We run restaurants and want a figure-shaped robot waiter that brings dishes from the kitchen to the tables on one tray held out in its arms. It follows a stripe on the floor, so that our staff can stay with the guests.

1. Volume is 60 a year, in batches. The maker is a small machine-building shop; it cannot laminate glass fibre and has no injection tooling.
2. It carries 5 kg in service and 10 kg as a proof load, on our stainless trays (480 x 390 x 45 mm), which lift out for washing.
3. The tray's rim stands 700 to 880 mm above the floor, for standing staff and seated guests.
4. It follows a dark stripe on level, light tiles at 0.4 m/s or more, stops at a tag in the floor by the table, and leaves once the dish has been lifted. Floor steps reach 5 mm.
5. It is at most 1,450 mm high, 780 mm wide and 950 mm long, and turns round within a 1.2 m circle.
6. It weighs at most 65 kg, so that two people can load it on a van.
7. It works five hours on a charge. It runs at 24 V and recharges from our 10 A chargers in the three-hour afternoon break.
8. It speaks, shows a lit face, and turns its head 45° to each side at 30° a second.
9. A red button in reach of standing staff cuts every drive. The robot then stops within 250 mm.
10. It stops for people and chairs in its way.
11. A guest may lean on the tray's edge with 200 N. The robot must not fall over, and its arms must not break.
12. Soup drips and daily wiping must not reach the electronics.
13. Batteries and fuses can be changed without taking the body off.

---

**1. The guest's elbow is the worst load, not the soup**

The proof load of 100 N at the tray's middle lies 383 mm ahead of the shoulders and gives 38 Nm. A 200 N lean on the front edge, 578 mm ahead, gives 116 Nm. With 5 kg on the tray (19 Nm) and about 20 Nm for arms and tray, the shoulders must hold about 155 Nm. At a front corner, nine tenths of the lean goes into one arm.

**2. Wheels under the middle, so that it turns in the aisle**

Two driven wheels stand 380 mm apart, with a castor 200 mm ahead of the axle and one 200 mm behind. The tray's corner then sweeps a radius of 510 mm, a circle of 1.02 m. With the axle 200 mm further back, the corner would sweep 1.39 m and break the 1.2 m limit.

**3. Wheels that give, but a tray that does not roll**

Four supports in a diamond need springs, or a driven wheel lifts off uneven tiles.
- Each wheel swings on a pin 120 mm behind the axle, with about ±7.7 mm of travel. Two springs press it down with 2 x 2.7 N/mm x 15 mm x 178/120 = 120 N. The drive's own weight brings that to about 160 N.
- Sprung singly, the wheels would resist roll with only 2 x 12 N/mm x (190 mm)² = 870 Nm/rad. A lean on the tray's corner (46 Nm) would roll the robot 3°. A 40 x 15 mm aluminium beam therefore ties both brackets into one swing.
- Four nylon skids, 8 mm above the floor, catch the robot if it tips.

**4. Wheel drives**

Starting at 0.5 m/s² takes about 40 N with rolling drag, or 1.5 Nm a wheel. Climbing a 5 mm step takes about 220 N x 27 mm = 6 Nm for a moment. Each 24 V, 60 W gearmotor gives 5 Nm rated and 10 Nm peak. At 60 rpm a 150 mm wheel runs 0.47 m/s. The wheel sits on its own axle in two 6202 bearings, coupled by a keyed sleeve, so the gearhead carries no weight.

**5. Arms that stay still**

No need asks the arms to move. A driven shoulder would have to hold 155 Nm, more than fifteen times a wheel motor's peak. The arms are therefore fixed, with ±5° of trim to level the tray.
- Each arm is one stainless tube, 28 x 2 mm, bent 23° at the elbow. Under a corner lean the weakest section, at a 6.5 mm hole near the shoulder, carries about 113 Nm: 144 MPa against a yield of about 205 MPa.
- One steel tube, 30 x 4 mm, joins both shoulders. Two M8 bolts fix each hub to it: 124 Nm / (2 x 26 mm) = 2.4 kN a hole, or 75 MPa of bearing pressure.
- Two slit clamps grip this shaft. At 15 Nm an M8 pulls about 9.4 kN, and the jaw's lever of 50:20 makes that 23 kN on the shaft. At a friction of 0.12 both clamps hold about 168 Nm.
- The clamps sit on a 40 x 40 x 2 mm steel column, which sees about 50 MPa in a corner lean.

**6. A nylon body that hangs from its chest**

Two formed halves would leave a long seam in reach of soup. The body is one rotation-moulded PA6 shell, 5 mm thick and 935 mm high. Nylon grows with moisture: stood on its rim, 0.5 % would lift the shoulder openings 4 mm, and their gap is 2.5 mm. The shell therefore hangs on a printed seat under the neck, and forks in its floor slide on the skids.

**7. A head that can be twisted by hand**

A hollow shaft in two 6805 bearings carries the head. Turning it takes about 1 Nm. A 2 Nm servo through 50:21 gears gives 4.8 Nm before losses. The head's ±45° use ±107° of the servo's ±135°. A screw in a slot stops the neck at 48.7°, 19° before the servo's own end.

**8. Finding the way, and knowing that the dish is gone**

Boards of six optical sensors ride 108 mm ahead of the axle and 110 mm behind it; the rear one gives the heading. A tag reader finds the table. Four load cells under the tray feel the dish lifted. An ultrasonic ranger looks forward at 422 mm height.

**9. Lead batteries, low and to the rear**

Five hours at 60 W take 300 Wh. Two 12 V, 20 Ah blocks hold 480 Wh. A lithium pack would be lighter, but 11.8 kg set 245 mm behind the front castor's contact adds 28 Nm against tipping forward.

The stop button drops a contactor for both wheel drivers, and its second contact cuts the neck servo. The contactor also puts a brake resistor across the drivers, so the wheels brake without supply.

**10. Leads**

Motor leads stay in the base. One loom rises to a connector on the column, then goes on to the console's own connector and up the hollow neck. The tray's lead runs inside the left arm.

**Making**
- Rotation moulding: body and head, PA6. The moulds are simple, and the openings are routed afterwards.
- Nylon printing: arm covers, console, chest seat and guards, whose curves and hollows would each need a mould.
- Vacuum forming: hatch, waist cover and battery door in ABS, visor in acrylic.
- Laser cutting and bending: base plate in steel, decks and most brackets in aluminium, tray carrier in stainless steel.
- Milling and turning: clamps, motor brackets, pivot forks, axles, hubs and neck.
- Sawn bar: cross beam, castor risers and mast.
- Bought: gearmotors, wheels, castors, bearings, servo, batteries, drivers, screen, sensors, tray.

**Assembly**
1. Build both drives, hang them under the base plate and tie them with the beam.
2. Add sensors, castors, skids and the middle deck.
3. Bolt on the top deck, which carries the column with clamps and neck drive.
4. Lower the body over it and screw it through the chest seat to the neck plate.
5. Pass the shoulder shaft through, fit the arms, raise the tray carrier into them, level and clamp.
6. Fit collar, mast, head and face.
7. Fit console, battery drawer and covers.

**Service**
- Breaker and fuse holders face the front hatch.
- The battery drawer slides out to the rear, once its door is off, its plug pulled and two screws removed. The fuses on the battery poles come out with it.
- The console comes off to reach the neck drive and the clamps.

**Check against the brief**
Three changes asked for below, one under 10 and two under 11, are not yet in the model that follows; all three hold up its release, as does the maker's word on the load cells under 11.
1. Volume and tooling: met; simple moulds and forming blocks only.
2. Payload: the proof load asks about 58 Nm of the shoulders' 168 Nm; grip to be tested. The tray lifts out: met.
3. Tray rim: met, 790 mm.
4. Speed: met, 0.47 m/s. Steps: the skids clear 5 mm by 3 mm; grip on wet tiles to be tested. Stripe, tag and dish sensing: to be tested.
5. Size: met, 1,297 high, 688 wide, 839 long, turning in 1.02 m.
6. Mass: estimated at 53 to 61 kg; to be weighed.
7. Five hours: 300 of 480 Wh; to be tested as the blocks age. Recharge: 12.5 Ah at 10 A plus the slow tail; to be tested.
8. Head: met, ±45° at 30°/s, which asks 30 x 50/21 = 71°/s of the servo, well within the speed of its kind. Voice and face are fitted.
9. Stop: every drive is cut: met. The button sits about 0.8 m high on the back, in reach of standing staff: met. Distance estimated at 0.15 m; to be tested.
10. Obstacles: missed in part. The ranger should see legs and chairs, which is to be tested, but nothing guards the tray's own height, and the tray reaches 406 mm ahead of the ranger. The stripe must be kept clear there, but staff can't ensure that: rangers under the tray's front must watch the robot's full 688 mm, as hands and shoulders stand out past the tray, and stop it in time. Their number and reach have to be worked out.
11. Lean: missed in part, by the clamps' jaws and the loose tray; the rest to be tested.
   - On the front edge, 64 Nm tip the robot against 87 Nm that hold it, with 52 kg of its weight taken over the axle. It first nods about 2.6° forward, as the wheel springs push up behind the front castor. The nod carries lean and weight forward too; should that tip it, it lands on the front skids, where, at a tilt of about 5°, some 60 Nm stand against some 110 Nm.
   - On a corner, 76 Nm beat 65 Nm, and it rocks about 3° onto a skid, where it is safe: only 27 Nm then tip it further, and 73 Nm hold it.
   - The clamps have only about 8 % in hand. At 15 Nm their screws already bend the jaws beside the shaft, 20 x 13 mm, with 9.4 kN x 30 mm = 280 Nm. That is some 500 MPa against a yield of about 275 MPa if the shaft bears at its middle, so they may stay bent. As the neck servo leaves no room behind them, the jaws must be made wide enough along the shaft for 20 Nm on the screws, which brings 168 x 20/15 = 224 Nm; their width and the shaft's wall at that pull have to be worked out.
   - The bearers under the tray are 20 x 10 mm, one part for front and rear. A corner lean puts about 350 N on the front one, 89 mm inside the arm's axis. That is some 26 Nm. At 6 mm thickness it would bring 300 MPa at the 5.5 mm hole if the ends turn freely, and the bearer might stay bent; 10 mm brings 300 x (6/10)² = 108 MPa.
   - The rails on the bearers are 24 x 8 mm. A corner lean weighs on the front pad with about 250 N, 109 mm ahead of the front bearer: 27 Nm. At 6 mm thickness that would bring 240 MPa at the rail's 5 mm hole, and bend it too; 8 mm brings 240 x (6/8)² = 135 MPa.
   - The nearest load cell takes the same 250 N, past its 20 kg rating (196 N). Before release its maker must confirm that it bears this overload, or a larger cell must go in.
   - An empty tray can tip off its pads. Catches on the pads must hold its rim down and open by hand; their shape and hold have to be worked out, and the dish sensing has to be tested with them.
12. Drips: lips at the neck and a gutter at the hatch; to be tested.
13. Batteries and fuses: met, with the body on.

design.py (build123d, millimetres) builds the pieces and their assembly, and ends with product, the parts list, where each made piece names the folder of its shop programs. Its other words: bodies: what moves as one, the first standing still; joins: how the copies of a body hold; joints: a tree, each at 0 in the pose drawn; stops: copies that meet at the end of a range; couples: gears, screws, belts and cables; rolls: how it runs on the floor; springs: their two ends; cables: drawn only; order: each copy with the way it comes from, and how far; show: about six seconds of the product at work; along: threaded on before the wire is fixed; carries: the load of its use; yearly: how many are made in a year; spec: the ratings, loads, sizes and flows of such a product; drives: what moves each axis; tools: tool points with their payload. Part 1 of 5:

FILE: design.py
"""A stripe-following restaurant waiter robot. It drives toward -x; its left side is -y; the origin lies on the floor under the wheel axle."""

import functools
import math

from build123d import *


# Body: skirt and trunk are one skin. Rows are (z, front x, back x, half width).
RIM_Z, RIM_EDGE, SHELL_WALL = 25, 13, 5
SKIRT_ROWS = [(5, -325, 325, 325), (50, -322, 323, 323), (100, -309, 313, 311), (150, -283, 298, 291), (200, -246, 278, 262),
              (250, -197, 250, 224), (295, -139, 218, 179), (330, -83, 183, 133), (355, -32, 150, 91)]
TRUNK_ROWS = [(250, -68, 182, 165), (330, -65, 181, 166), (410, -61, 187, 171), (490, -58, 204, 180), (570, -56, 225, 191),
              (650, -55, 247, 202), (730, -54, 269, 213), (800, -54, 286, 222), (850, -54, 295, 227), (885, -54, 298, 229)]
CHEST_RISE, CHEST_ROUND, WAIST_FILLET = 75, 66, 26
CHEST_TOP = TRUNK_ROWS[-1][0] + CHEST_RISE
SCOOP_X, SCOOP_Z, SCOOP_SLOPE, SCOOP_R = 2, 921, 46, 16  # the crescent's valley at its middle
SCOOP_HALF, SCOOP_BACK, SCOOP_RISE, SCOOP_LIP = 160, 84, 42, 16  # how it sweeps back and up to the tips; its edges' radius
HATCH_W, HATCH_H, HATCH_Z, HATCH_GAP, HATCH_SCREW_IN = 318, 124, 128, 1, 8
HATCH_SHEET, HATCH_T = 4, 2.8  # before and after forming
HATCH_CORNER = 4.5  # the router's cutter rounds the opening's corners
KEEPER_T, KEEPER_LEDGE, KEEPER_LAP, GUTTER_LEDGE, GUTTER_W, GLUE_LINE = 5, 18, 16, 8, 4, 0.1
RANGER_Z, RANGER_PITCH, RANGER_HOLE = 422, 26, 14
RANGER_FACE_X, RANGER_NOSE, RANGER_EYE, RANGER_SADDLE, RANGER_SCREW_PITCH = -60, 15, 10, (46, 68), 56
BOOT_BORE, BOOT_L = RANGER_EYE - 0.3, 8  # a boot is stretched over its transducer, and deadens it in the shell's hole
SEAT_D, SEAT_T, SEAT_LIP_D, SEAT_LIP_H, SEAT_PCD, SEAT_FOOT_D = 108, 12, 77, 12, 88, 13
NECK_HOLE, SHOULDER_HOLE, PANEL_INSERT = SEAT_LIP_D + 0.4, 93, 5
FLOOR_HOLE_R, FLOOR_TAB_R, FLOOR_TAB_W, FORK_W, FORK_PLAY = 306, 284, 64, 29, 3
WAIST_W, WAIST_H, WAIST_Z, WAIST_LAP, WAIST_CORNER = 160, 190, 445, 15, 8  # the service cover low on the back
WAIST_SHEET, WAIST_T = 3, 2.55  # before and after forming
DOOR_W, DOOR_H, DOOR_Z, DOOR_LAP, DOOR_CORNER = 250, 132, 180, 15, 8  # the battery door in the skirt's back
DOOR_SHEET, DOOR_T = 4, 2.95  # before and after forming
PANEL_X, PANEL_Z, PANEL_TILT, PANEL_W, PANEL_H, PANEL_T, PANEL_LEDGE = 246, 800, 10, 152, 218, 3, 15  # the console's seat, which leans with the back
PANEL_DRAFT, PANEL_COVE, PANEL_LIP = 45, 8, 16
PANEL_SCREWS = (PANEL_W - 14, PANEL_H - 24)
DESK_W, DESK_L, DESK_CORNER, DESK_SLOPE, DESK_TOP, DESK_FOOT = 146, 140, 8, 30, (86, 14), -56  # the console's face looks 30 degrees up
CONSOLE_WALL, CONSOLE_ROUND, DESK_LEDGE, DESK_RIM, DESK_SCREWS, TIE_POST = 3, 5, 9, 8, (135, 129), (16, 8, 20)
SCREEN_UP, SCREEN_GLASS, SCREEN_SCREWS, BUTTON_UP, BUTTON_PITCH, CHARGE_AT = 23, (95, 54), (106, 60), -40, 48, (36, -76)

# Head, about its own centre
HEAD_X, HEAD_Z, HEAD_R, HEAD_WALL = 160, 1135, 163, 4
EAR_TIP, EAR_TIP_D, EAR_CONE, EAR_FORWARD, EAR_DOWN, EAR_BLEND, EAR_RIM = 194, 62, 43, 6, 9.5, 8, 6
EAR_VENT_D, EAR_VENT_AT, EAR_VENT_STEP = 6, (162, 170, 178), 11
VISOR_HALF, VISOR_TOP, VISOR_BOTTOM, VISOR_BROW, VISOR_CHIN, VISOR_GAP = 83, 35, -64, 48, -85, 0.6
VISOR_SHEET, VISOR_T = 2, 1.9  # before and after forming
VISOR_SCREWS = [(side * 74, z) for side in (-1, 1) for z in (25, -57)]
FACE_Z, CHEEK_LEDGE, CHEEK_LAP, CHEEK_T = -15, 16, 12, 4
CROWN_FLAT = 34
CROWN_HOLE, CROWN_BUSH, CROWN_FLANGE, CROWN_SPIGOT, CROWN_SUNK = 18, (10.5, 17.6), (30, 3), (14, 3.5), 3
CROWN_RING, CROWN_SQUEEZE = 10, 1.8  # a rubber ring, free and how far it gives; it takes up a moulded wall of 3.2 to 4.8

# Neck
NECK_X, COLLAR_D, COLLAR_Z, COLLAR_H, COLLAR_WALL, COLLAR_WEB = 122, 110, CHEST_TOP + 2.5, 49.5, 3, 6
COLLAR_SEAT = COLLAR_D + 0.6
HEAD_KEY_Z, HEAD_NOTCH = 977.5, (22, 10.4)  # a screw's head keys the head to the collar
NECK_RANGE, NECK_PCD, NECK_FLANGE_D, NECK_FLANGE_T = 45, 60, 72, 5
NECK_PLATE_Z, NECK_PLATE_T = 932, 6
NECK_BEARING = (25, 37, 7, 28.8)  # 6805: bore, outside, width, inner ring
NECK_HOUSING_D, NECK_HOUSING_H, NECK_SPIGOT_D, SPIGOT_H, NECK_BORE, NECK_PILOT_D = 46, 51, 42, 4, 17, 24
MODULE, GEAR_TEETH, PINION_TEETH, BACKLASH = 1, 50, 21, 0.12  # the neck's range takes 214 of the servo's 270 degrees
TIMING_R, TIMING_MARK = 16, 2  # a dimple under the gear points at the pinion when the head looks ahead
GEAR_Z, GEAR_HUB_D, GEAR_HUB_H, GEAR_W, PINION_W, SET_FLAT, SET_FLAT_W = 911, 38, 9, 9, 7, 0.8, 6
SERVO_ANGLE, SERVO_POST, SPLINE_SEAT = 12, 22, 3.4  # the posts keep the pinion's screw clear of the neck plate, and the servo clear of the gear
SPLINE_RELIEF_D, SPLINE_RELIEF_W = 6.4, 0.8  # lead-in and chip room of the pinion's blind spline
SERVO_HOLES = [(x, y) for x in (-34.85, 14.65) for y in (-5, 5)]
LIMIT_R, LIMIT_ANGLE, LIMIT_SLOT, LIMIT_DEPTH, LIMIT_RIM = 21, 46, 8, 7.5, 9  # the slot stops the neck at 48.7 degrees, which leaves the servo 19 short of its own ends
MAST_T, MAST_W, MAST_SCREW_PITCH, MAST_TAPS = 20, 25, 14, (13, 23)
FACE_W, FACE_H, FACE_DEPTH, FACE_TAB, FACE_SCREW_PITCH, FACE_POST, SPEAKER_BACK, SPEAKER_HOLE = 122, 66, 106, 22, 40, 10, 48, 50

# Arms and tray
SHOULDER_X, SHOULDER_Z, ARM_Y, UPPER_ARM, ARM_DROP = 112, 885, 284, 215, 23
ELBOW_X = SHOULDER_X - UPPER_ARM * math.cos(math.radians(ARM_DROP))
ELBOW_Z = SHOULDER_Z - UPPER_ARM * math.sin(math.radians(ARM_DROP))
TUBE_D, ELBOW_R, WRIST, STUB_D, STUB_BLEND = 28, 42, 182, 88, 5
TUBE_WALL, TUBE_BEND_R, TUBE_TAIL, FOREARM, TUBE_PLAY, TUBE_HOLE, STUB_L, TAIL_INSERT = 2, 84, 22, 255, 0.6, 6.5, 76, (7, 12)
SHOULDER_R, SHOULDER_TAIL = 60, [(-30, 54), (-58, 41), (-80, 25), (-87, 17)]
HAND_R, HAND_NOSE, HAND_HEEL, HAND_BELLY = 37, 76, 50, 45  # two half ellipses that meet ahead of the wrist
ELBOW_SCREW, HAND_SCREW, TAIL_SCREW, SHOULDER_SCREW = 24, 45, 48, -8  # how far each lies ahead of elbow, wrist and shoulder
COVER_WALL, COUNTERBORE, SLEEVE_D, SLEEVE_BORE, SLEEVE_BOSS, SLEEVE_WAY = 3.5, 11, 10, 6.4, 20, 10.1
SLEEVES, TAIL_SEAT, HUB_SPOT = {"Shoulder": 30, "Elbow": 35, "Hand": 40}, 34, 22  # lengths; a seat and a spot face above the tube's axis
SLOT_L, ELBOW_LIP_R = 60, 21  # a bearer's slot in ball and hand; the ball's lip ahead of it ends at this radius, 2 thick
LEAD_HOLE, LEAD_AT_HAND, LEAD_LEAN, STUB_WAY = 10, 88, 40, 72  # the tray's lead leaves low in the hand's nose, and passes round the hub
SHAFT_D, SHAFT_WALL, SHAFT_L, SHAFT_PIN, LEAD_IN = 30, 4, 534, (4, 36), 1
TRAY_CONNECTOR, TRAY_CONNECTOR_Z, CLIP_T, CLIP_W, CLIP_SCREW = (8, 34), 816, 1.5, 10, 13
HUB_D, HUB_Y, HUB_L, HUB_WAY, HUB_SEAT, HUB_MOUTH, HUB_MOUTH_D = 54, 218, 90, 22, TUBE_D + 0.2, 23, 36
HUB_SCREW_Y, HUB_SCREW_HOLE, HUB_SCREW_SPOT, HUB_SCREW_SEAT, HUB_SCREW_WAY = (236, 254), 8.2, 14, 23, 15  # two M8 cross each hub and both walls of the shaft
TRIM, TRIM_Y, TRIM_SLOT = 5, -11.5, (8.2, 12.2)
CLAMP_T, CLAMP_BACK, CLAMP_LOW, CLAMP_TOP, CLAMP_TOWER, CLAMP_SLIT, PINCH_Z = 20, 28, -46, 25, -24, 2, -30
CLAMP_BORE, PINCH_TAP, CLAMP_BOLT_Z, CLAMP_TAPS, CRUSH_D = SHAFT_D + 0.15, 20, (-32, 18), (-52, -33), 13
DOWEL_D, DOWEL_Z = 8, (-7, 34)
TRAY_X, TRAY_Z, TRAY_L, TRAY_W, TRAY_H, TRAY_T, TRAY_RIM, TRAY_CORNER, TRAY_TAPER = -271, 745, 390, 480, 45, 0.8, 11, 42, 18
PAD, PAD_BASE, PAD_H, PAD_IN, PAD_SINK = 46, 5, 11, 19, 0.2
STRIP_T, RAIL_W, BEARER_T, BEARER_W, BEARER_KNEE, BEARER_SLOPE, BEARER_PAST = 8, 24, 10, 20, 28, 70, 11  # STRIP_T is the rails' thickness
CELL_D, CELL_H, AMPLIFIER = 20, 13, (24, 44, 10)
BOWL_X, BOWL_Y, BOWL_D, BOWL_FOOT_D, BOWL_H = -294, -34, 314, 210, 76

# Chassis and drive
BASE_D, BASE_Z, PLATE_T = 520, 130, 5
WHEEL_D, WHEEL_W, TREAD, TRACK, CASTOR_X = 150, 36, 10, 380, 200
RISER, RISER_SCREW_PITCH = (70, 80), 40
GEARHEAD, GEARHEAD_L, GEARHEAD_PCD, GEARHEAD_PILOT, GEARHEAD_SHAFT_L, MOTOR_D, MOTOR_L = 80, 45, 94, 32, 21.5, 76, 45
BRACKET_Y, BRACKET_T, PIVOT_X, PIVOT_BOSS, SHELF_T, SHELF_END = 95, 45, 120, 32, 12, -72
BRACKET_TAP, BEAM, BEAM_X, BEAM_SCREW_PITCH = 13, (40, 270, 15), 70, 22
AXLE_D, AXLE_COLLAR_D, AXLE_START, AXLE_END, AXLE_TAP = 15, 20, 117.5, 205.5, 14
SLIP, K5 = 0.03, 0.006  # a shaft lies so far under its size where a hub slides on, and over it where a bearing sits
WHEEL_BEARING = (15, 35, 11, 21.4)  # 6202: bore, outside, width, inner ring
BEARING_Y = (136, 167)
KEY, KEY_L, KEY_DEPTH, HUB_KEY_DEPTH, KEY_Y = 5, 16, 3, 2.3, (107, 127, 192)  # DIN 6885 A 5 x 5 x 16: gearhead, coupling, wheel
HOUSING_D, HOUSING_L, HOUSING_FLANGE_D, HOUSING_FLANGE_T, HOUSING_PCD, HOUSING_SPIGOT_D, HOUSING_LIP_D = 46, 44, 70, 6, 58, 42, 30
HOUSING_RECESS = SPIGOT_H + 0.3  # the housing seats on its flange alone, and the bearings keep as much end float
COUPLING_D, COUPLING_L, COUPLING_NOSE = 28, 37.5, 2
PIVOT_D, PIVOT_HEAD, PIVOT_CENTRE, BUSH_D, BUSH_L, PIVOT_PLAY, CLIP_GROOVE = 12, (18, 3), 2.5, 14, 12, 0.5, (9, 1.15)
SPRING_X, SPRING_Y, SPRING_D, SPRING_WIRE, SPRING_COILS, SPRING_FREE = -58, (107, 129), 19, 1.8, 7.5, 64
POST_D, POST_NECK_D, POST_HOLE, POST_TAPS, SPRING_TRAVEL, SWING = 14, 8, 11, (14, 12), 12, 3.7
HANGER_W, HANGER_EAR, HANGER_BRIDGE, HANGER_NOSE, HANGER_FILLET, HANGER_MOUTH = 32, 10, 16, 15, 9, 2
HANGER_SCREW_PITCH, HANGER_DOWEL_PITCH, HANGER_DOWEL, HANGER_DOWEL_IN = 22, 48, (6, 14), 10
DIAMOND_D, DIAMOND_L, DIAMOND_LAND, DIAMOND_ANGLE = 5.96, 5, 1, 60  # this head enters a 6 H7 hole that lies up to 0.1 off along the pair
DIAMOND_SHANK, DIAMOND_SUNK, P6 = (8, 11), 0.5, 0.02  # the shank is P6 over its size; it is wider than the hole in the plate, which shuts it in
SKIRT_T, SKIRT_W, SKIRT_SCREW_PITCH = 5, 44, 22
SKIRT_ANGLE, SKIRT_SCREW_R, SKIRT_WEB_R, SKIRT_NECK_R = 28, 238, 268, 281
SKID_R, SKID_Z, SKID_D, SKID_H, SKID_SEAT, SKID_BORE = 292, 8, 28, 34, 24, 14
SKID_BUSH_D, SKID_FLANGE = 10, (13, 1.5)
THIN_T, SENSOR_T, SENSOR_W, SENSOR_TOP, SENSOR_FOOT, SENSOR_Z, SENSOR_SCREW, SENSOR_PITCH, SENSOR_POST = 2, 3, 44, 34, 28, 26, 24, 28, 6
SENSOR_OUT, SENSOR_AT = 16, [(-92, 0), (126, 0), (-124, 160)]  # front and rear line board, both between the castors; tag reader
GUARD_Z, GUARD_H, GUARD_WALL, GUARD_PLAY, GUARD_WINDOW, GUARD_BOSS, GUARD_SEAT = 10, 14, 2, 0.5, (6.8, 11.2), 8.4, 2.5
BATTERY, BATTERY_X, BATTERY_PLAY, POLE_NOTCH, POLE_DEPTH = (181, 167, 77), 75, 2, (26, 13, 14), 10  # the blocks are sold within 2 of these sizes
DRAWER_SIDE, DRAWER_END, DRAWER_TONGUE, DRAWER_PULL, DRAWER_PULL_AT, DRAWER_SCREW_AT, SILL_W = 25, 283, 156, 20, (266, 62), (274, 34), 88
STRAP_T, STRAP_W, STRAP_FOOT, STRAP_STUD, STRAP_STUD_PITCH, STUD_L = 3, 50, 28, 18, 26, 12
FOAM_L, FOAM_T, FOAM_FITTED = 50, 10, 7
POLE_FUSE, POLE_LUG, BATTERY_PLUG, BATTERY_PLUG_NOSE, BATTERY_PLUG_AT, BATTERY_PLUG_HOLES = (16, 12, 8), (10, 1), (48, 37, 16), (15, 31, 11), (12, 36), 19
CHOCK_X, CHOCK_W, CHOCK_H, CHOCK_FOOT, CHOCK_SCREW, CHOCK_PITCH = (-20, 165), 40, 24, 28, 20, 22
RAIL_X, RAIL_Y, RAIL_L, RAIL_SCREW_IN, RAIL_UNIT_L, RAIL_TERMINAL, RAIL_ENTRY = -150, 82, 120, 8, 82, (32, 45.5), 24
BREAKER_AT, BREAKER_POST, BREAKER_POST_PITCH = (-134, -88), (16, 35, 60), 20
RESISTOR_AT, RESISTOR_L, RESISTOR_H, RESISTOR_HOLES = (-175, -8), 48, 14, [(-9, 10), (9, -10)]
PILLAR_D, PILLAR_H, PILLAR_TAP, PILLAR_PILOT, PILOT_HOLE = 16, 95, 19, (11, 3), 11.4
LOWER_PILLARS = [(x, side * y) for x, y in ((-62, 152), (150, 140)) for side in (-1, 1)]
UPPER_PILLARS = [(x, side * 85) for x in (5, 115) for side in (-1, 1)]
DECK_OUTLINE = [(-108, 130), (-78, 174), (130, 180), (212, 105)]
GROMMET_HOLE, BASE_WAYS, DECK_WAYS = 30, [(-88, -118), (-88, 118)], [(-50, -118), (-50, 118)]
DRIVER_AT, DRIVER_HOLES, CONVERTER_AT, CONVERTER_HOLES, MODULE_AT, MODULE_HOLES = (50, 138), 100, (-80, 0), 72, (172, 44), 58
COLUMN_X, COLUMN, COLUMN_WALL, FOOT, FOOT_T, FOOT_PITCH = 70, 40, 2, 100, 6, 80
LOOM_Z, LOOM_SOCKET, LOOM_PLUG, LOOM_NOSE, LOOM_HOLES, LANE = 640, (80, 30, 30), (76, 28, 42), (68, 20, 12), 92, 4.4
CONSOLE_Z, CONSOLE_SOCKET, CONSOLE_PLUG, CONSOLE_NOSE, CONSOLE_HOLES = 765, (44, 26, 30), (40, 26, 30), (32, 16, 10), 56
BOARD_T, BOARD_R, BOARD_HOLE = 1.6, 3, 3.2
CONTROLLER, CONTROLLER_X, CONTROLLER_HOLES, CONTROLLER_POST = (130, 110), 60, (120, 100), 10
LINE_BOARD, FACE_BOARD, FACE_HOLES = (26, 150), (118, 60), (100, 52)
LINE_SENSORS, LINE_PEG, LINE_PEG_PITCH = [(7.5, 25 * (2.5 - k)) for k in range(6)], 2.5, 3.8
PLUG_H, LINE_PLUG, FACE_PLUG = 6, (-7, 48), (0, -24)
CONTROLLER_PLUGS = {"coil": (-58, -34), "front line": (-58, -17), "supply": (-58, 0), "reader": (-58, 17), "ranger": (-58, 34),
                    "tray": (-30, -48), "face": (-8, -48), "left driver": (19, -48), "stop": (42, -48), "servo": (-30, 48), "touch": (-8, 48), "right driver": (19, 48), "reset": (42, 48),
                    "charger": (58, -38), "voice": (58, -24), "rear line": (58, 0), "radio": (58, 24)}

AXLE_Z = WHEEL_D / 2
BASE_TOP = BASE_Z + PLATE_T
DECK_Z = BASE_TOP + PILLAR_H
DECK_TOP = DECK_Z + PLATE_T
TOP_DECK_Z = DECK_TOP + PILLAR_H
FOOT_Z = TOP_DECK_Z + PLATE_T
COLUMN_Z = FOOT_Z + FOOT_T
COLUMN_L = NECK_PLATE_Z - 4 - COLUMN_Z
SKID_TOP = SKID_Z + SKID_H
SPRING_L = BASE_Z - AXLE_Z - SHELF_T / 2
POST_L, POST_SHOULDER = SPRING_L + SHELF_T + SPRING_TRAVEL, SPRING_L - SPRING_TRAVEL
HANGER_GAP, HANGER_Y = BRACKET_T + 2 * (1 + PIVOT_PLAY), BRACKET_Y + BRACKET_T / 2
HANGER_L = HANGER_GAP + 2 * HANGER_EAR
PIVOT_GRIP = HANGER_L + PIVOT_PLAY
STRAP_HALF, STRAP_H = BATTERY[1] + FOAM_FITTED + STRAP_T / 2, BATTERY[2] + FOAM_FITTED
DRAWER_HALF = BATTERY[0] / 2 + BATTERY_PLAY + THIN_T
SLEEVE_FOOT = -round(math.sqrt((TUBE_D / 2 - TUBE_WALL) ** 2 - (SLEEVE_D / 2) ** 2), 2)  # where a sleeve stands on the tube's lower wall
SHOULDER_SEAT, ELBOW_SEAT, HAND_SEAT = HUB_SPOT + SLEEVES["Shoulder"], SLEEVE_FOOT + SLEEVES["Elbow"], SLEEVE_FOOT + SLEEVES["Hand"]
NECK_PLATE_TOP = NECK_PLATE_Z + NECK_PLATE_T
WEB_Z = COLLAR_Z + COLLAR_H - COLLAR_WEB
NECK_SHAFT_SEAT, NECK_SHAFT_TOP = NECK_PLATE_TOP + NECK_HOUSING_H - GEAR_Z, WEB_Z - GEAR_Z
MAST_Z = COLLAR_Z + COLLAR_H
CROWN_Z = round(math.sqrt(HEAD_R ** 2 - (CROWN_FLAT / 2) ** 2), 1)
CROWN_STACK = HEAD_WALL + CROWN_RING - CROWN_SQUEEZE + CROWN_FLANGE[1]
MAST_L = HEAD_Z + CROWN_Z - CROWN_STACK - MAST_Z
SHAFT_PIN_Y = -COLUMN / 2 - CLAMP_T - SHAFT_PIN[0] / 2 - 0.1
RAIL_Z = TRAY_Z - PAD_BASE - CELL_H - STRIP_T
SLOT_Y, SLOT_TOP = SLOT_L / 2 - BEARER_PAST - 0.5, 0.2 - TUBE_D / 2
BEARER_X = (ELBOW_X - WRIST - HAND_SCREW, ELBOW_X - ELBOW_SCREW)
TRAY_FLOOR = [size - 2 * TRAY_RIM - 2 * TRAY_H * math.tan(math.radians(TRAY_TAPER)) for size in (TRAY_L, TRAY_W)]
PAD_X, PAD_Y = (size / 2 - PAD_IN for size in TRAY_FLOOR)

PITCH = {3: 0.5, 4: 0.7, 5: 0.8, 6: 1, 8: 1.25, 10: 1.5}
TAP_DRILL = {3: 2.5, 4: 3.3, 5: 4.2, 6: 5, 8: 6.8, 10: 8.5}
CLEAR = {3: 3.4, 4: 4.5, 5: 5.5, 6: 6.6, 8: 9, 10: 11}
SMALL_PILOT, LARGE_PILOT = 2.3, 2.8  # for the 2.9 and 3.5 tapping screws
LOW = (Align.CENTER, Align.CENTER, Align.MIN)
HIGH = (Align.CENTER, Align.CENTER, Align.MAX)
SIDES = (-1, 1)  # left, right
FLIP = Rot(180, 0, 0)

# Centre lines of the bent strips, as (x, z); their width lies along y.
SKIRT_LINE = [(SKIRT_SCREW_R - 14, BASE_Z - SKIRT_T / 2), (SKIRT_WEB_R, BASE_Z - SKIRT_T / 2), (SKIRT_WEB_R, SKID_TOP + SKIRT_T / 2), (SKID_R + SKID_D, SKID_TOP + SKIRT_T / 2)]
SENSOR_LINE = [(-SENSOR_TOP, BASE_Z - SENSOR_T / 2), (0, BASE_Z - SENSOR_T / 2), (0, SENSOR_Z + SENSOR_T / 2), (SENSOR_FOOT, SENSOR_Z + SENSOR_T / 2)]
CHOCK_LINE = [(CHOCK_FOOT, THIN_T / 2), (THIN_T / 2, THIN_T / 2), (THIN_T / 2, CHOCK_H)]
DRAWER_LINE = [(THIN_T / 2 - DRAWER_HALF, DRAWER_SIDE), (THIN_T / 2 - DRAWER_HALF, THIN_T / 2)]
DRAWER_LINE += [(-x, z) for x, z in reversed(DRAWER_LINE)]
STRAP_LINE = [(-STRAP_HALF - STRAP_FOOT, STRAP_T / 2), (-STRAP_HALF, STRAP_T / 2), (-STRAP_HALF, STRAP_H + STRAP_T / 2)]
STRAP_LINE += [(-x, z) for x, z in reversed(STRAP_LINE)]
BEARER_RISE = ELBOW_Z - TUBE_D / 2 - RAIL_Z
BEARER_LINE = [(-ARM_Y - BEARER_PAST, BEARER_RISE - BEARER_T / 2), (BEARER_KNEE - ARM_Y, BEARER_RISE - BEARER_T / 2),
               (BEARER_KNEE - ARM_Y + BEARER_RISE / math.tan(math.radians(BEARER_SLOPE)), -BEARER_T / 2)]
BEARER_LINE += [(-x, z) for x, z in reversed(BEARER_LINE)]
FACE_LINE = [(FACE_TAB - FACE_W / 2, FACE_DEPTH - THIN_T / 2), (-FACE_W / 2, FACE_DEPTH - THIN_T / 2), (-FACE_W / 2, THIN_T / 2)]
FACE_LINE += [(-x, z) for x, z in reversed(FACE_LINE)]


# ---------------------------------------------------------------- places and features

def facing(point, z_dir, x_dir=None):
    return Plane(point, x_dir=x_dir, z_dir=z_dir).location


def grid(dx, dy):
    return [(i * dx / 2, j * dy / 2) for i in SIDES for j in SIDES]


def pair(pitch):
    return [(0, side * pitch / 2) for side in SIDES]


def square_on(circle):
    return grid(circle / math.sqrt(2), circle / math.sqrt(2))


def flat_points(places):
    return [(place.position.X, place.position.Y) for place in places]


def tapped(size, depth):
    """A blind metric thread below each location; the tap drill goes three pitches deeper."""
    Cylinder(size / 2, depth, align=HIGH, mode=Mode.SUBTRACT)
    Cylinder(TAP_DRILL[size] / 2, depth + 3 * PITCH[size], align=HIGH, mode=Mode.SUBTRACT)


def bore(diameter, depth):
    Cylinder(diameter / 2, depth, align=HIGH, mode=Mode.SUBTRACT)


def countersunk(size, depth, sunk=0):
    """A clearance hole below each location, for an ISO 10642 screw whose head lies so far sunk."""
    radius = HEADS["ISO10642"][size][0] / 2 + sunk
    bore(CLEAR[size], depth)
    Cone(0, radius, radius, align=HIGH, mode=Mode.SUBTRACT)


def holes(*groups):
    """Cuts (points, diameter) groups out of the sketch that is open."""
    for points, diameter in groups:
        with Locations(*points):
            Circle(diameter / 2, mode=Mode.SUBTRACT)


def half_section(outline):
    """The face that a turned piece is revolved from; outline is (diameter, z) all round."""
    with BuildSketch(Plane.XZ) as section:
        with BuildLine():
            Polyline(*[(d / 2, z) for d, z in outline], close=True)
        make_face()
    return section.sketch


def bend_radius(thickness):
    return thickness if thickness < 3 else 1.5 * thickness


def strip_section(line, thickness):
    """The section of a strip that is bent along its centre line."""
    points = [Vector(*p) for p in line]
    ways = [(b - a).normalized() for a, b in zip(points, points[1:])]
    corners = list(zip([ways[0], *ways], [*ways, ways[-1]]))
    lefts = [Vector(-(a + b).Y, (a + b).X) * (thickness / 2 / (1 + a.dot(b))) for a, b in corners]
    with BuildSketch(Plane.XZ) as section:
        with BuildLine():
            Polyline(*[p + s for p, s in zip(points, lefts)], *[p - s for p, s in zip(points[::-1], lefts[::-1])], close=True)
        make_face()
        for point, left, (a, b) in list(zip(points, lefts, corners))[1:-1]:
            inward = left * math.copysign(1, a.cross(b).Z)
            fillet(section.vertices().sort_by_distance(point + inward)[0], bend_radius(thickness))
            fillet(section.vertices().sort_by_distance(point - inward)[0], bend_radius(thickness) + thickness)
    return section.sketch


def gear_outline(teeth):
    """Involute teeth of 20 degrees, one of them on +x."""
    pitch = MODULE * teeth / 2
    base, root, tip = pitch * math.cos(math.radians(20)), pitch - 1.25 * MODULE, pitch + MODULE
    involute = lambda r: math.tan(a := math.acos(min(base / r, 1))) - a
    half = lambda r: (math.pi * MODULE / 2 - BACKLASH) / (2 * pitch) + involute(pitch) - involute(r)
    start = max(base, root + 0.35 * MODULE)
    flank = [(r, half(r)) for r in (start + (tip - start) * k / 4 for k in range(5))]
    foot = (root, half(start) + 0.22 * MODULE / root)
    with BuildSketch() as outline:
        with BuildLine():
            for k in range(teeth):
                spot = lambda r, a: (r * math.cos(a + 2 * math.pi * k / teeth), r * math.sin(a + 2 * math.pi * k / teeth))
                for side in SIDES:
                    Spline(*[spot(r, side * a) for r, a in flank])
                    Line(spot(foot[0], side * foot[1]), spot(start, side * half(start)))
                Line(spot(tip, -half(tip)), spot(tip, half(tip)))
                Line(spot(*foot), spot(root, 2 * math.pi / teeth - foot[1]))
        make_face()
    return outline.sketch


DRIVES = [Pos(0, 0, AXLE_Z) * Rot(-90 * side, 0, 0) for side in SIDES]  # z points outward along the axle
HANGERS = [facing((PIVOT_X, side * HANGER_Y, BASE_Z), (1, 0, 0), (0, 1, 0)) for side in SIDES]  # x lies along the pin, y points up
HANGER_SCREWS, HANGER_DOWELS = ([(PIVOT_X, side * HANGER_Y + y) for side in SIDES for _, y in pair(pitch)] for pitch in (HANGER_SCREW_PITCH, HANGER_DOWEL_PITCH))
ROUND_DOWELS, DIAMOND_PINS = HANGER_DOWELS[::2], HANGER_DOWELS[1::2]  # the left and the right hole of each fork
POSTS = [(SPRING_X, side * y) for side in SIDES for y in SPRING_Y]
SKIRT_BRACKETS = [Rot(0, 0, end + side * SKIRT_ANGLE) for end in (0, 180) for side in SIDES]
SKIRT_SCREWS = [bracket * Pos(SKIRT_SCREW_R, y, BASE_Z - SKIRT_T) for bracket in SKIRT_BRACKETS for _, y in pair(SKIRT_SCREW_PITCH)]
SKIDS = [bracket * Pos(SKID_R, 0, SKID_TOP) for bracket in SKIRT_BRACKETS]
BEAM_SCREWS = grid(BEAM_SCREW_PITCH, 2 * BRACKET_Y + BRACKET_T)
SENSOR_BRACKETS = [Pos(x, y) * Rot(0, 0, 180) for x, y in SENSOR_AT]
SENSOR_SCREWS = [bracket * Pos(-SENSOR_SCREW, y, BASE_Z - SENSOR_T) for bracket in SENSOR_BRACKETS for _, y in pair(SENSOR_PITCH)]
STRAP_STUDS = grid(2 * (STRAP_HALF + STRAP_STUD), STRAP_STUD_PITCH)
STRAP_PLUG = facing((STRAP_HALF + STRAP_T / 2, *BATTERY_PLUG_AT), (1, 0, 0), (0, -1, 0))  # on the strap's rear leg; x points to the left
DRAWER_SCREWS = [(DRAWER_SCREW_AT[0], side * DRAWER_SCREW_AT[1]) for side in SIDES]
CHOCKS = [Pos(x, side * (DRAWER_HALF + 1), BASE_TOP) * Rot(0, 0, 90 * side) for side in SIDES for x in CHOCK_X]
CHOCK_SCREWS = [chock * Pos(CHOCK_SCREW, y, THIN_T) for chock in CHOCKS for _, y in pair(CHOCK_PITCH)]
RISER_SCREWS = grid(2 * CASTOR_X, RISER_SCREW_PITCH)
RAIL_SCREWS = [(RAIL_X, RAIL_Y + y) for _, y in pair(RAIL_L - 2 * RAIL_SCREW_IN)]
BREAKER_POST_SCREWS = [(BREAKER_AT[0], BREAKER_AT[1] + y) for _, y in pair(BREAKER_POST_PITCH)]
BREAKER_FACE = facing((-BREAKER_POST[0] / 2, 0, BREAKER_POST[2] / 2), (-1, 0, 0), (0, -1, 0))  # on the post; z points at the hatch, y upward
BREAKER_RAIL_SCREWS = pair(BREAKER_POST[2] - 2 * RAIL_SCREW_IN)
RESISTOR_SCREWS = [(RESISTOR_AT[0] + x, RESISTOR_AT[1] + y) for x, y in RESISTOR_HOLES]
DRIVERS = [Pos(DRIVER_AT[0], side * DRIVER_AT[1], DECK_TOP) for side in SIDES]
CONVERTER = Pos(*CONVERTER_AT, DECK_TOP) * Rot(0, 0, 90)
MODULES = [Pos(MODULE_AT[0], side * MODULE_AT[1], DECK_TOP) * Rot(0, 0, 90) for side in SIDES]  # voice, radio
DECK_UNIT_SCREWS = [unit * Pos(side * pitch / 2, 0, 2) for unit, pitch in zip([*DRIVERS, CONVERTER, *MODULES], [DRIVER_HOLES] * 2 + [CONVERTER_HOLES] + [MODULE_HOLES] * 2) for side in SIDES]
CONTROLLER_POSTS = [(CONTROLLER_X + x, y) for x, y in grid(*CONTROLLER_HOLES)]
FOOT_BOLTS = [(COLUMN_X + x, y) for x, y in grid(FOOT_PITCH, FOOT_PITCH)]
RANGER = facing((RANGER_FACE_X + RANGER_NOSE, 0, RANGER_Z), (-1, 0, 0), (0, 0, 1))  # z points forward, x upward
RANGER_EYES = [(x, 0) for _, x in pair(RANGER_PITCH)]
NECK_PLATE_SCREWS = [(SHOULDER_X + x - NECK_X, side * (COLUMN + CLAMP_T) / 2) for x in CLAMP_TAPS for side in SIDES]
SERVO = Rot(0, 0, SERVO_ANGLE) * Pos(MODULE * (GEAR_TEETH + PINION_TEETH) / 2, 0) * Rot(0, 0, -90)  # from the neck's axis
SERVO_Z = NECK_PLATE_Z - SERVO_POST - 2.5
SERVO_POSTS = flat_points(SERVO * Pos(x, y) for x, y in SERVO_HOLES)
LOOM = facing((COLUMN_X + COLUMN / 2, 0, LOOM_Z), (1, 0, 0), (0, 0, 1))  # on the column's rear; x points up
LOOM_SCREWS = [LOOM * Pos(side * LOOM_HOLES / 2, 0) for side in SIDES]
CONSOLE_WAY = LOOM * Pos(CONSOLE_Z - LOOM_Z, 0)  # the console's connector, above the loom's
CONSOLE_WAY_SCREWS = [CONSOLE_WAY * Pos(side * CONSOLE_HOLES / 2, 0) for side in SIDES]
TRAY_CLIP = LOOM * Pos(TRAY_CONNECTOR_Z - LOOM_Z, 0)
COLUMN_SCREWS = [*LOOM_SCREWS, *CONSOLE_WAY_SCREWS, TRAY_CLIP * Pos(CLIP_SCREW, 0)]
HATCH = Plane.YZ.offset(-340) * Pos(0, HATCH_Z)  # in front of the skirt
WAIST = Plane.YZ.offset(SHOULDER_X) * Pos(0, WAIST_Z)  # inside the trunk, looking back
DOOR = Plane.YZ.offset(SHOULDER_X) * Pos(0, DOOR_Z)  # inside the skirt, looking back
PANEL = Pos(PANEL_X, 0, PANEL_Z) * Rot(0, PANEL_TILT, 0) * Plane.YZ.location  # z points out of the back, y upward
DESK = Pos(0, *DESK_TOP) * Rot(-PANEL_TILT - DESK_SLOPE, 0, 0) * Pos(0, -DESK_L / 2)  # the middle of the face, on the console
UPPER_ARMS = [Pos(SHOULDER_X, side * ARM_Y, SHOULDER_Z) * Rot(0, -ARM_DROP, 0) for side in SIDES]  # the elbow lies toward -x
FOREARMS = [Pos(ELBOW_X, side * ARM_Y, ELBOW_Z) for side in SIDES]
SHOULDER = Pos(SHOULDER_X, 0, SHOULDER_Z)
HEAD = Pos(HEAD_X, 0, HEAD_Z)
FACE = HEAD * facing((-MAST_T / 2, 0, FACE_Z), (-1, 0, 0), (0, -1, 0))  # z points forward, y upward
VISOR = facing((0, 0, 0), (-1, 0, 0), (0, -1, 0))
EARS = [Rot(0, 0, side * (90 + EAR_FORWARD)) * Rot(0, 90 + EAR_DOWN, 0) for side in SIDES]  # z points out of the ear, x downward


def on_head(y, z, radius=HEAD_R):
    """A place on the front of the head, with its z pointing out."""
    out = Vector(-math.sqrt(HEAD_R ** 2 - y * y - z * z), y, z).normalized()
    return facing(out * radius, out)


def ear_vents():
    """Places low on the back of both ear cones, with their z pointing out."""
    rows = [Pos(EAR_TIP_D / 2 + (EAR_TIP - at) * math.tan(math.radians(EAR_CONE)), 0, at) * Rot(0, 90 - EAR_CONE, 0) for at in EAR_VENT_AT]
    return [ear * Rot(0, 0, -side * k * EAR_VENT_STEP) * row for ear, side in zip(EARS, SIDES) for row in rows for k in range(1, 8)]


# ---------------------------------------------------------------- body skin

def oval(z, front, back, half):
    stretch = Matrix([[(back - front) / 2, 0, 0, (back + front) / 2], [0, half, 0, 0], [0, 0, 1, z], [0, 0, 0, 1]])
    return Wire([Edge.make_circle(1).transform_geometry(stretch)])


def inset(rows, depth):
    """The rows of the surface that lies depth inside the given one."""
    out = []
    for k, (z, front, back, half) in enumerate(rows):
        below, above = rows[max(k - 1, 0)], rows[min(k + 1, len(rows) - 1)]
        leans = [math.atan2(way * (below[i] - above[i]), above[0] - below[0]) for i, way in ((1, -1), (2, 1), (3, 1))]
        drop = depth * math.sin(leans[2])
        at_front, at_back, at_side = [(depth - drop * math.sin(lean)) / math.cos(lean) for lean in leans]
        out.append((z - drop, front + at_front, back - at_back, half - at_side))
    return out


@functools.cache
def skirt(depth):
    return Solid.make_loft([oval(*row) for row in inset(SKIRT_ROWS, depth)])


@functools.cache
def trunk(depth):
    z, front, back, half = TRUNK_ROWS[-1]
    rows = inset(TRUNK_ROWS, depth)[:-1]
    for turn in map(math.radians, range(0, 91, 10)):  # the chest rounds over into its flat top
        normal = Vector(CHEST_RISE * math.cos(turn), CHEST_ROUND * math.sin(turn)).normalized()
        step = CHEST_ROUND * (1 - math.cos(turn)) + depth * normal.X
        rows.append((z + CHEST_RISE * math.sin(turn) - depth * normal.Y, front + step, back - step, half - step))
    return Solid.make_loft([oval(*row) for row in rows])


def scoop(depth):
    """What the crescent takes out of the chest: a level floor and a sloping back, swept round the neck."""
    slope, sections = math.radians(SCOOP_SLOPE), []
    for y in range(-180, 181, 45):
        share, rate = (y / SCOOP_HALF) ** 2, 2 * y / SCOOP_HALF ** 2
        floor = depth * math.hypot(1, SCOOP_RISE * rate)
        wall = depth * math.hypot(1, math.tan(slope), (SCOOP_RISE - SCOOP_BACK * math.tan(slope)) * rate)
        valley = Vector(SCOOP_X + SCOOP_BACK * share + (wall - floor) / math.tan(slope), y, SCOOP_Z + SCOOP_RISE * share - floor)
        ahead, up, reach = Vector(-1, 0, 0), Vector(math.cos(slope), 0, math.sin(slope)), (SCOOP_R + depth) * math.tan(slope / 2)
        corners = [valley + up * reach, valley + up * 100, valley + up * 100 + ahead * 240, valley + ahead * 170, valley + ahead * reach]
        sections.append(Wire([*(Edge.make_line(a, b) for a, b in zip(corners, corners[1:])), Edge.make_tangent_arc(corners[-1], -ahead, corners[0])]))
    return Solid.make_loft(sections)


def panel_recess(depth):
    grow = (PANEL_COVE + depth) * math.tan(math.radians(45 - PANEL_DRAFT / 2))
    with BuildPart() as recess:
        with BuildSketch(Plane(PANEL).offset(-depth)):
            RectangleRounded(PANEL_W + 2 * grow, PANEL_H + 2 * grow, 12 + grow)
        extrude(amount=70, taper=-PANEL_DRAFT)
        fillet(recess.faces().sort_by(Axis(PANEL))[0].edges(), PANEL_COVE + depth)
    return recess.part


@functools.cache
def figure(depth):
    """The closed body as its mould forms it, or the room that lies depth inside."""
    with BuildPart() as body:
        add(skirt(depth))
        split(bisect_by=Plane.XY.offset(RIM_Z + depth))
        fillet(body.faces().sort_by(Axis.Z)[0].edges(), RIM_EDGE - 0.8 * depth)  # the melt gathers in the corner
        add(trunk(depth))
        waist = body.edges(Select.NEW).filter_by(lambda edge: edge.bounding_box().size.Y > 20)
        fillet(waist, WAIST_FILLET + depth)
        add(scoop(depth), mode=Mode.SUBTRACT)
        fillet(body.edges(Select.NEW), SCOOP_LIP - depth)
        add(panel_recess(depth), mode=Mode.SUBTRACT)
        fillet(body.edges(Select.NEW), PANEL_LIP - depth)
    return body.part


@functools.cache
def hatch_screws():
    """Places on the hatch's outside, with their z pointing out."""
    spots = grid(HATCH_W - 2 * HATCH_SCREW_IN, HATCH_H - 2 * HATCH_SCREW_IN)
    hits = [min(skirt(0).find_intersection_points(Axis((-400, y, HATCH_Z + z), (1, 0, 0))), key=lambda hit: hit[0].X) for y, z in spots]
    return [facing(point, normal) for point, normal in hits]


def back_screws(skin, across, high, middle):
    """Four places on the back of a skin, with their z pointing out."""
    hits = [max(skin.find_intersection_points(Axis((400, y, middle + z), (-1, 0, 0))), key=lambda hit: hit[0].X) for y, z in grid(across, high)]
    return [facing(point, normal) for point, normal in hits]


@functools.cache
def waist_screws():
    return back_screws(trunk(0), WAIST_W - WAIST_LAP, WAIST_H - WAIST_LAP, WAIST_Z)


@functools.cache
def door_screws():
    return back_screws(skirt(0), DOOR_W - DOOR_LAP, DOOR_H - DOOR_LAP, DOOR_Z)


def floor_opening():
    """Four tabs stay. Each forks round a skid and slides on it as the nylon swells and shrinks"""
    with BuildSketch() as opening:
        Circle(FLOOR_HOLE_R)
        with Locations(*SKIRT_BRACKETS), Locations((FLOOR_TAB_R, 0)):
            Rectangle(FLOOR_HOLE_R, FLOOR_TAB_W, align=(Align.MIN, Align.CENTER), mode=Mode.SUBTRACT)
            SlotCenterToCenter(2 * (SKID_R + FORK_PLAY - FLOOR_TAB_R), FORK_W)
        corners = opening.vertices().filter_by(lambda v: abs(v.Y) > 1 and (Vector(v).length < SKID_R or abs(Vector(v).length - FLOOR_HOLE_R) < 0.1))
        fillet(corners, 6)
    return opening.sketch


def waist_outline(lap):
    with BuildSketch() as outline:
        RectangleRounded(WAIST_W - 2 * lap, WAIST_H - 2 * lap, WAIST_CORNER)
    return outline.sketch


def door_outline(lap):
    with BuildSketch() as outline:
        RectangleRounded(DOOR_W - 2 * lap, DOOR_H - 2 * lap, DOOR_CORNER)
    return outline.sketch


def hatch_outline(grow):
    with BuildSketch() as outline:
        RectangleRounded(HATCH_W + 2 * grow, HATCH_H + 2 * grow, HATCH_CORNER + grow)
    return outline.sketch


def skirt_patch(outline, outer, inner):
    """What lies behind an outline about the hatch's middle, between two depths under the skirt's face."""
    with BuildPart() as patch:
        extrude(HATCH * outline, 220, dir=(1, 0, 0))
        add(skirt(outer), mode=Mode.INTERSECT)
        add(skirt(inner), mode=Mode.SUBTRACT)
    return patch.part


def panel_opening():
    with BuildSketch() as opening:
        RectangleRounded(PANEL_W - 2 * PANEL_LEDGE, PANEL_H - 2 * PANEL_LEDGE, 8)
    return opening.sketch


def make_body_shell():
    with BuildPart() as shell:
        add(figure(0))
        add(figure(SHELL_WALL), mode=Mode.SUBTRACT)
        extrude(Pos(0, 0, RIM_Z - 1) * floor_opening(), SHELL_WALL + 4, dir=(0, 0, 1), mode=Mode.SUBTRACT)
        extrude(HATCH * hatch_outline(HATCH_GAP), 170, dir=(1, 0, 0), mode=Mode.SUBTRACT)
        extrude(Plane.YZ.offset(PANEL_X) * Pos(0, PANEL_Z) * panel_opening(), 28, both=True, mode=Mode.SUBTRACT)
        extrude(WAIST * waist_outline(WAIST_LAP), 150, dir=(1, 0, 0), mode=Mode.SUBTRACT)
        extrude(DOOR * door_outline(DOOR_LAP), 220, dir=(1, 0, 0), mode=Mode.SUBTRACT)
        with Locations((NECK_X, 0, CHEST_TOP + 1)):
            bore(NECK_HOLE, 3 * SHELL_WALL)
            with Locations(*square_on(SEAT_PCD)):
                bore(CLEAR[4], 3 * SHELL_WALL)
        with Locations(SHOULDER * Rot(90, 0, 0)):
            Cylinder(SHOULDER_HOLE / 2, 2 * ARM_Y, mode=Mode.SUBTRACT)
        with Locations(*[facing((-70, 0, RANGER_Z + z), (-1, 0, 0)) for _, z in pair(RANGER_PITCH)]):
            bore(RANGER_HOLE, 25)
        with Locations(*waist_screws(), *door_screws()), Locations((0, 0, 1)):
            bore(PANEL_INSERT, SHELL_WALL + 3)
        with Locations(PANEL), Locations(*grid(*PANEL_SCREWS)):
            bore(PANEL_INSERT, SHELL_WALL + 2)  # heat-set inserts M4
    return shell.part


def make_hatch():
    with BuildPart() as hatch:
        add(skirt_patch(hatch_outline(0), 0, HATCH_T))
        with Locations(*hatch_screws()):
            Cylinder(CLEAR[3] / 2, 4 * HATCH_T, mode=Mode.SUBTRACT)
    return hatch.part


def make_left_keeper():
    """Bonded inside the skirt. Its step carries the hatch flush; its arm is a gutter behind half of the top seam, which leads drips off to the side."""
    with BuildSketch() as plate:
        with Locations(((KEEPER_LEDGE - KEEPER_LAP - HATCH_W) / 2, 0)):
            RectangleRounded(KEEPER_LEDGE + KEEPER_LAP, HATCH_H + 2 * KEEPER_LAP, 4)
        with Locations((-GLUE_LINE, HATCH_H / 2 - GUTTER_LEDGE)):
            Rectangle(HATCH_W / 2, GUTTER_LEDGE + KEEPER_LAP, align=(Align.MAX, Align.MIN))
        fillet(plate.vertices().sort_by_distance((KEEPER_LEDGE - HATCH_W / 2, HATCH_H / 2 - GUTTER_LEDGE))[0], 12)
    with BuildSketch() as step:
        with Locations(((KEEPER_LEDGE - HATCH_W) / 2, 0)):
            RectangleRounded(KEEPER_LEDGE - 2, HATCH_H - 2, HATCH_CORNER)
        with Locations((-GLUE_LINE, HATCH_H / 2 - GUTTER_LEDGE)):
            Rectangle((HATCH_W - KEEPER_LEDGE) / 2, GUTTER_LEDGE + HATCH_GAP - GUTTER_W, align=(Align.MAX, Align.MIN))
    with BuildPart() as keeper:
        add(skirt_patch(plate.sketch, SHELL_WALL + GLUE_LINE, SHELL_WALL + KEEPER_T))
        add(skirt_patch(step.sketch, HATCH_T, SHELL_WALL + 1))
        with Locations(*hatch_screws()[:2]):
            bore(SMALL_PILOT, 12)
    return keeper.part


def make_right_keeper():
    return mirror(make_left_keeper(), Plane.XZ)


def make_waist_cover():
    """Behind it a hand reaches the four screws that hold the upper body on the chassis."""
    with BuildPart() as cover:
        extrude(WAIST * waist_outline(0), 150, dir=(1, 0, 0))
        add(trunk(-WAIST_T), mode=Mode.INTERSECT)
        add(trunk(0), mode=Mode.SUBTRACT)
        with Locations(*waist_screws()):
            Cylinder(CLEAR[4] / 2, 4 * WAIST_T, mode=Mode.SUBTRACT)
    return cover.part


def make_battery_door():
    """Behind it the battery drawer slides out."""
    with BuildPart() as door:
        extrude(DOOR * door_outline(0), 220, dir=(1, 0, 0))
        add(skirt(-DOOR_T), mode=Mode.INTERSECT)
        add(skirt(0), mode=Mode.SUBTRACT)
        with Locations(*door_screws()):
            Cylinder(CLEAR[4] / 2, 4 * DOOR_T, mode=Mode.SUBTRACT)
    return door.part


def make_ranger_bracket():
    """Bonded inside the trunk, so that the transducers stay in their holes however the shell moves."""
    with BuildPart() as bracket:
        with BuildSketch(Plane(RANGER)):
            RectangleRounded(*RANGER_SADDLE, 12)
            holes((RANGER_EYES, RANGER_HOLE + 0.4), (pair(RANGER_SCREW_PITCH), SMALL_PILOT))
        extrude(amount=RANGER_NOSE)
        add(trunk(SHELL_WALL + GLUE_LINE), mode=Mode.INTERSECT)
    return bracket.part

def make_chest_seat():
    """Stands on the neck plate. The shell hangs on it, and so keeps its gaps at collar and shoulders; the lip centres the chest and keeps drips off the neck's drive."""
    seat, top, inside = CHEST_TOP - SHELL_WALL - NECK_PLATE_TOP, CHEST_TOP + SEAT_LIP_H - NECK_PLATE_TOP, NECK_FLANGE_D + 0.6
    with BuildPart() as ring:
        revolve(half_section([(inside, seat - SEAT_T), (SEAT_D, seat - SEAT_T), (SEAT_D, seat), (SEAT_LIP_D, seat), (SEAT_LIP_D, top - LEAD_IN),
                              (SEAT_LIP_D - 2 * LEAD_IN, top), (inside, top)]), Axis.Z)
        with Locations(*square_on(SEAT_PCD)):
            Cylinder(SEAT_FOOT_D / 2, seat, align=LOW)
            Hole(CLEAR[4] / 2)
    return ring.part


def console_wedge(depth, rim):
    """The wedge under the desk, or the room that lies depth inside it and rim below its face."""
    with BuildPart() as wedge:
        with BuildSketch(Plane(DESK).offset(-rim)):
            RectangleRounded(DESK_W - 2 * depth, DESK_L - 2 * depth, DESK_CORNER - depth)
        extrude(amount=-DESK_L - DESK_W)
        split(bisect_by=Plane.XZ.offset(-DESK_FOOT - depth), keep=Keep.BOTTOM)
        split(bisect_by=Plane.XY.offset(-depth))
        fillet(wedge.faces().filter_by(Plane.XZ)[0].edges().sort_by(Axis.Z)[1:], CONSOLE_ROUND - depth)
    return wedge.part


def make_console():
    """It turns screen and stop button up toward a standing waiter, and comes off as the door to neck drive and pinch screws."""
    with BuildPart() as console:
        with BuildSketch():
            RectangleRounded(PANEL_W - 2, PANEL_H - 2, 11)
            holes((grid(*PANEL_SCREWS), CLEAR[4]), ([CHARGE_AT], 20.3))  # GX20 socket, out of the drips under the wedge
        extrude(amount=PANEL_T)
        add(console_wedge(0, 0))
        add(console_wedge(CONSOLE_WALL, DESK_RIM), mode=Mode.SUBTRACT)
        with BuildSketch(Plane(DESK)):
            RectangleRounded(DESK_W - 2 * DESK_LEDGE, DESK_L - 2 * DESK_LEDGE, CONSOLE_ROUND)
        extrude(amount=-DESK_RIM - 1, mode=Mode.SUBTRACT)
        with Locations(DESK), Locations(*grid(*DESK_SCREWS)):
            bore(SMALL_PILOT, DESK_RIM + 1)  # through the rim, so that the powder falls out
        with Locations((0, DESK_FOOT - CONSOLE_WALL)):  # the leads are tied to this post, so that no pull reaches their terminals
            Box(*TIE_POST, align=HIGH)
            with Locations((0, 0, 6 - TIE_POST[2])):
                Box(TIE_POST[0], 5, 2.5, mode=Mode.SUBTRACT)
    return console.part


def make_back_panel():
    with BuildPart() as panel:
        with BuildSketch():
            RectangleRounded(DESK_W, DESK_L, DESK_CORNER)
            holes((grid(*DESK_SCREWS), CLEAR[3]))
            with Locations((0, SCREEN_UP)):
                RectangleRounded(SCREEN_GLASS[0] + 1, SCREEN_GLASS[1] + 1, 1.5, mode=Mode.SUBTRACT)
                holes((grid(*SCREEN_SCREWS), CLEAR[3]))
            holes(([(k * BUTTON_PITCH, BUTTON_UP) for k in (-1, 0, 1)], 22.3))  # IEC 60947-5-1 hole for 22 mm controls
        extrude(amount=PANEL_T)
    return panel.part


# ---------------------------------------------------------------- head

def visor_outline(grow):
    with BuildSketch() as outline:
        with BuildLine():
            Line((VISOR_HALF, VISOR_TOP), (VISOR_HALF, VISOR_BOTTOM))
            ThreePointArc((VISOR_HALF, VISOR_BOTTOM), (0, VISOR_CHIN), (-VISOR_HALF, VISOR_BOTTOM))
            Line((-VISOR_HALF, VISOR_BOTTOM), (-VISOR_HALF, VISOR_TOP))
            ThreePointArc((-VISOR_HALF, VISOR_TOP), (0, VISOR_BROW), (VISOR_HALF, VISOR_TOP))
        make_face()
        fillet(outline.vertices(), 5)
        if grow:
            offset(amount=grow)
    return outline.sketch


def ear(depth):
    """One ear pod along z, blended into the ball of the head."""
    cone, tip = math.radians(EAR_CONE), EAR_TIP - depth
    tip_r = EAR_TIP_D / 2 - depth * math.tan(math.pi / 4 - cone / 2)
    with BuildPart() as pod:
        with BuildSketch(Plane.XZ) as section:
            Circle(HEAD_R - depth)
            Polygon((0, tip - 70), (tip_r + 70 * math.tan(cone), tip - 70), (tip_r, tip), (0, tip), align=None)
            split(bisect_by=Plane.YZ)
            fillet(section.vertices().sort_by_distance((77, 143))[0], EAR_BLEND + depth)
            fillet(section.vertices().sort_by_distance((tip_r, tip))[0], EAR_RIM - depth)
        revolve(axis=Axis.Z)
    return pod.part


def ball_patch(outline, outer, inner):
    """What lies behind an outline on the face, between two depths under the ball's surface; it looks along z."""
    with BuildPart() as patch:
        extrude(Pos(0, 0, 60) * outline, 120, dir=(0, 0, 1))
        Sphere(HEAD_R - outer, rotation=(90, 0, 0), mode=Mode.INTERSECT)
        Sphere(HEAD_R - inner, rotation=(90, 0, 0), mode=Mode.SUBTRACT)
    return patch.part


def visor_screws():
    return [VISOR.inverse() * on_head(y, z) for y, z in VISOR_SCREWS]


@functools.cache
def helmet(depth):
    """The closed head as its mould forms it, or the room that lies depth inside."""
    with BuildPart() as head:
        with Locations(EARS[1]):
            add(ear(depth))
        split(bisect_by=Plane.XZ, keep=Keep.BOTTOM)
        mirror(about=Plane.XZ)
        split(bisect_by=Plane.XY.offset(CROWN_Z - depth), keep=Keep.BOTTOM)
    return head.part


def head_notch():
    """About the neck's axis; it takes the key at the collar's rear."""
    with BuildSketch() as notch, Locations((COLLAR_D / 2, 0)):
        SlotOverall(*HEAD_NOTCH)
    return notch.sketch


def make_head_shell():
    with BuildPart() as shell:
        add(helmet(0))
        add(helmet(HEAD_WALL), mode=Mode.SUBTRACT)
        extrude(VISOR * Pos(0, 0, 100) * visor_outline(VISOR_GAP), 80, dir=(-1, 0, 0), mode=Mode.SUBTRACT)
        with Locations((NECK_X - HEAD_X, 0, -110)):
            bore(COLLAR_SEAT, 60)
        extrude(Pos(NECK_X - HEAD_X, 0, -110) * head_notch(), 60, dir=(0, 0, -1), mode=Mode.SUBTRACT)
        with Locations((0, 0, CROWN_Z)):
            countersunk(10, 2 * HEAD_WALL)
            bore(CROWN_HOLE, 2 * HEAD_WALL)
        with Locations(*ear_vents()):
            Cylinder(EAR_VENT_D / 2, 4 * HEAD_WALL, mode=Mode.SUBTRACT)
    return shell.part


def make_visor():
    with BuildPart() as visor:
        add(ball_patch(visor_outline(0), 0, VISOR_T))
        with Locations(*visor_screws()):
            Cylinder(CLEAR[3] / 2, 4 * VISOR_T, mode=Mode.SUBTRACT)
    return visor.part


def make_left_cheek():
    """Bonded inside the head; its step carries one end of the visor flush."""
    middle, high = (VISOR_TOP + VISOR_BOTTOM) / 2, VISOR_TOP - VISOR_BOTTOM
    with BuildSketch() as plate, Locations((VISOR_HALF + (CHEEK_LAP - CHEEK_LEDGE) / 2, middle)):
        RectangleRounded(CHEEK_LEDGE + CHEEK_LAP, high + 4, 4)
    with BuildSketch() as step, Locations((VISOR_HALF - CHEEK_LEDGE / 2, middle)):
        RectangleRounded(CHEEK_LEDGE - 2, high - 1, 4)
    with BuildPart() as cheek:
        add(ball_patch(plate.sketch, HEAD_WALL + GLUE_LINE, HEAD_WALL + CHEEK_T))
        add(ball_patch(step.sketch, VISOR_T, HEAD_WALL + 1))
        with Locations(*visor_screws()[:2]):
            bore(SMALL_PILOT, 12)
    return cheek.part


def make_right_cheek():
    return mirror(make_left_cheek(), Plane.YZ)


def make_head_mast():
    with BuildPart() as mast:
        Box(MAST_T, MAST_W, MAST_L, align=LOW)
        with Locations((0, 0, MAST_L)):
            tapped(10, MAST_TAPS[1])
            bore(*CROWN_SPIGOT)
            with Locations((0, 0, -CROWN_SPIGOT[1])):
                Cone(0, CROWN_SPIGOT[0] / 2, CROWN_SPIGOT[0] / 2 / math.tan(math.radians(59)), align=HIGH, mode=Mode.SUBTRACT)  # the drill's point
        with Locations(FLIP), Locations(*pair(MAST_SCREW_PITCH)):
            tapped(5, MAST_TAPS[0])
        with Locations(*[Pos(0, 0, HEAD_Z + FACE_Z + z - MAST_Z) * Rot(0, 90, 0) for _, z in pair(FACE_SCREW_PITCH)]):
            Hole(4 / 2)
    return mast.part


def make_crown_bush():
    """The crown screw is tightened on it, metal to metal; a rubber ring on its flange presses the shell up against the screw's head."""
    (hole, barrel), (flange, thick), top = CROWN_BUSH, CROWN_FLANGE, CROWN_STACK - CROWN_SUNK
    spigot, low, mouth = CROWN_SPIGOT[0] - 0.1, 0.5 - CROWN_SPIGOT[1], HEADS["ISO10642"][10][0] - 2 * CROWN_SUNK
    with BuildPart() as bush:
        revolve(half_section([(hole, low), (spigot - 1, low), (spigot, low + 0.5), (spigot, 0), (flange, 0), (flange, thick), (barrel, thick), (barrel, top - 0.3),
                              (barrel - 0.6, top), (mouth, top), (hole, top - (mouth - hole) / 2)]), Axis.Z)
    return bush.part


def make_face_bracket():
    with BuildPart() as bracket:
        extrude(strip_section(FACE_LINE, THIN_T), FACE_H / 2, both=True)
        with Locations((0, 0, THIN_T)), Locations(*pair(FACE_SCREW_PITCH)):
            bore(CLEAR[4], THIN_T)
        with Locations((0, 0, FACE_DEPTH)), Locations(*grid(*FACE_HOLES)):
            bore(CLEAR[3], THIN_T)
        with Locations(Pos(0, 0, SPEAKER_BACK) * Rot(0, 90, 0)):
            Hole(SPEAKER_HOLE / 2)
    return bracket.part
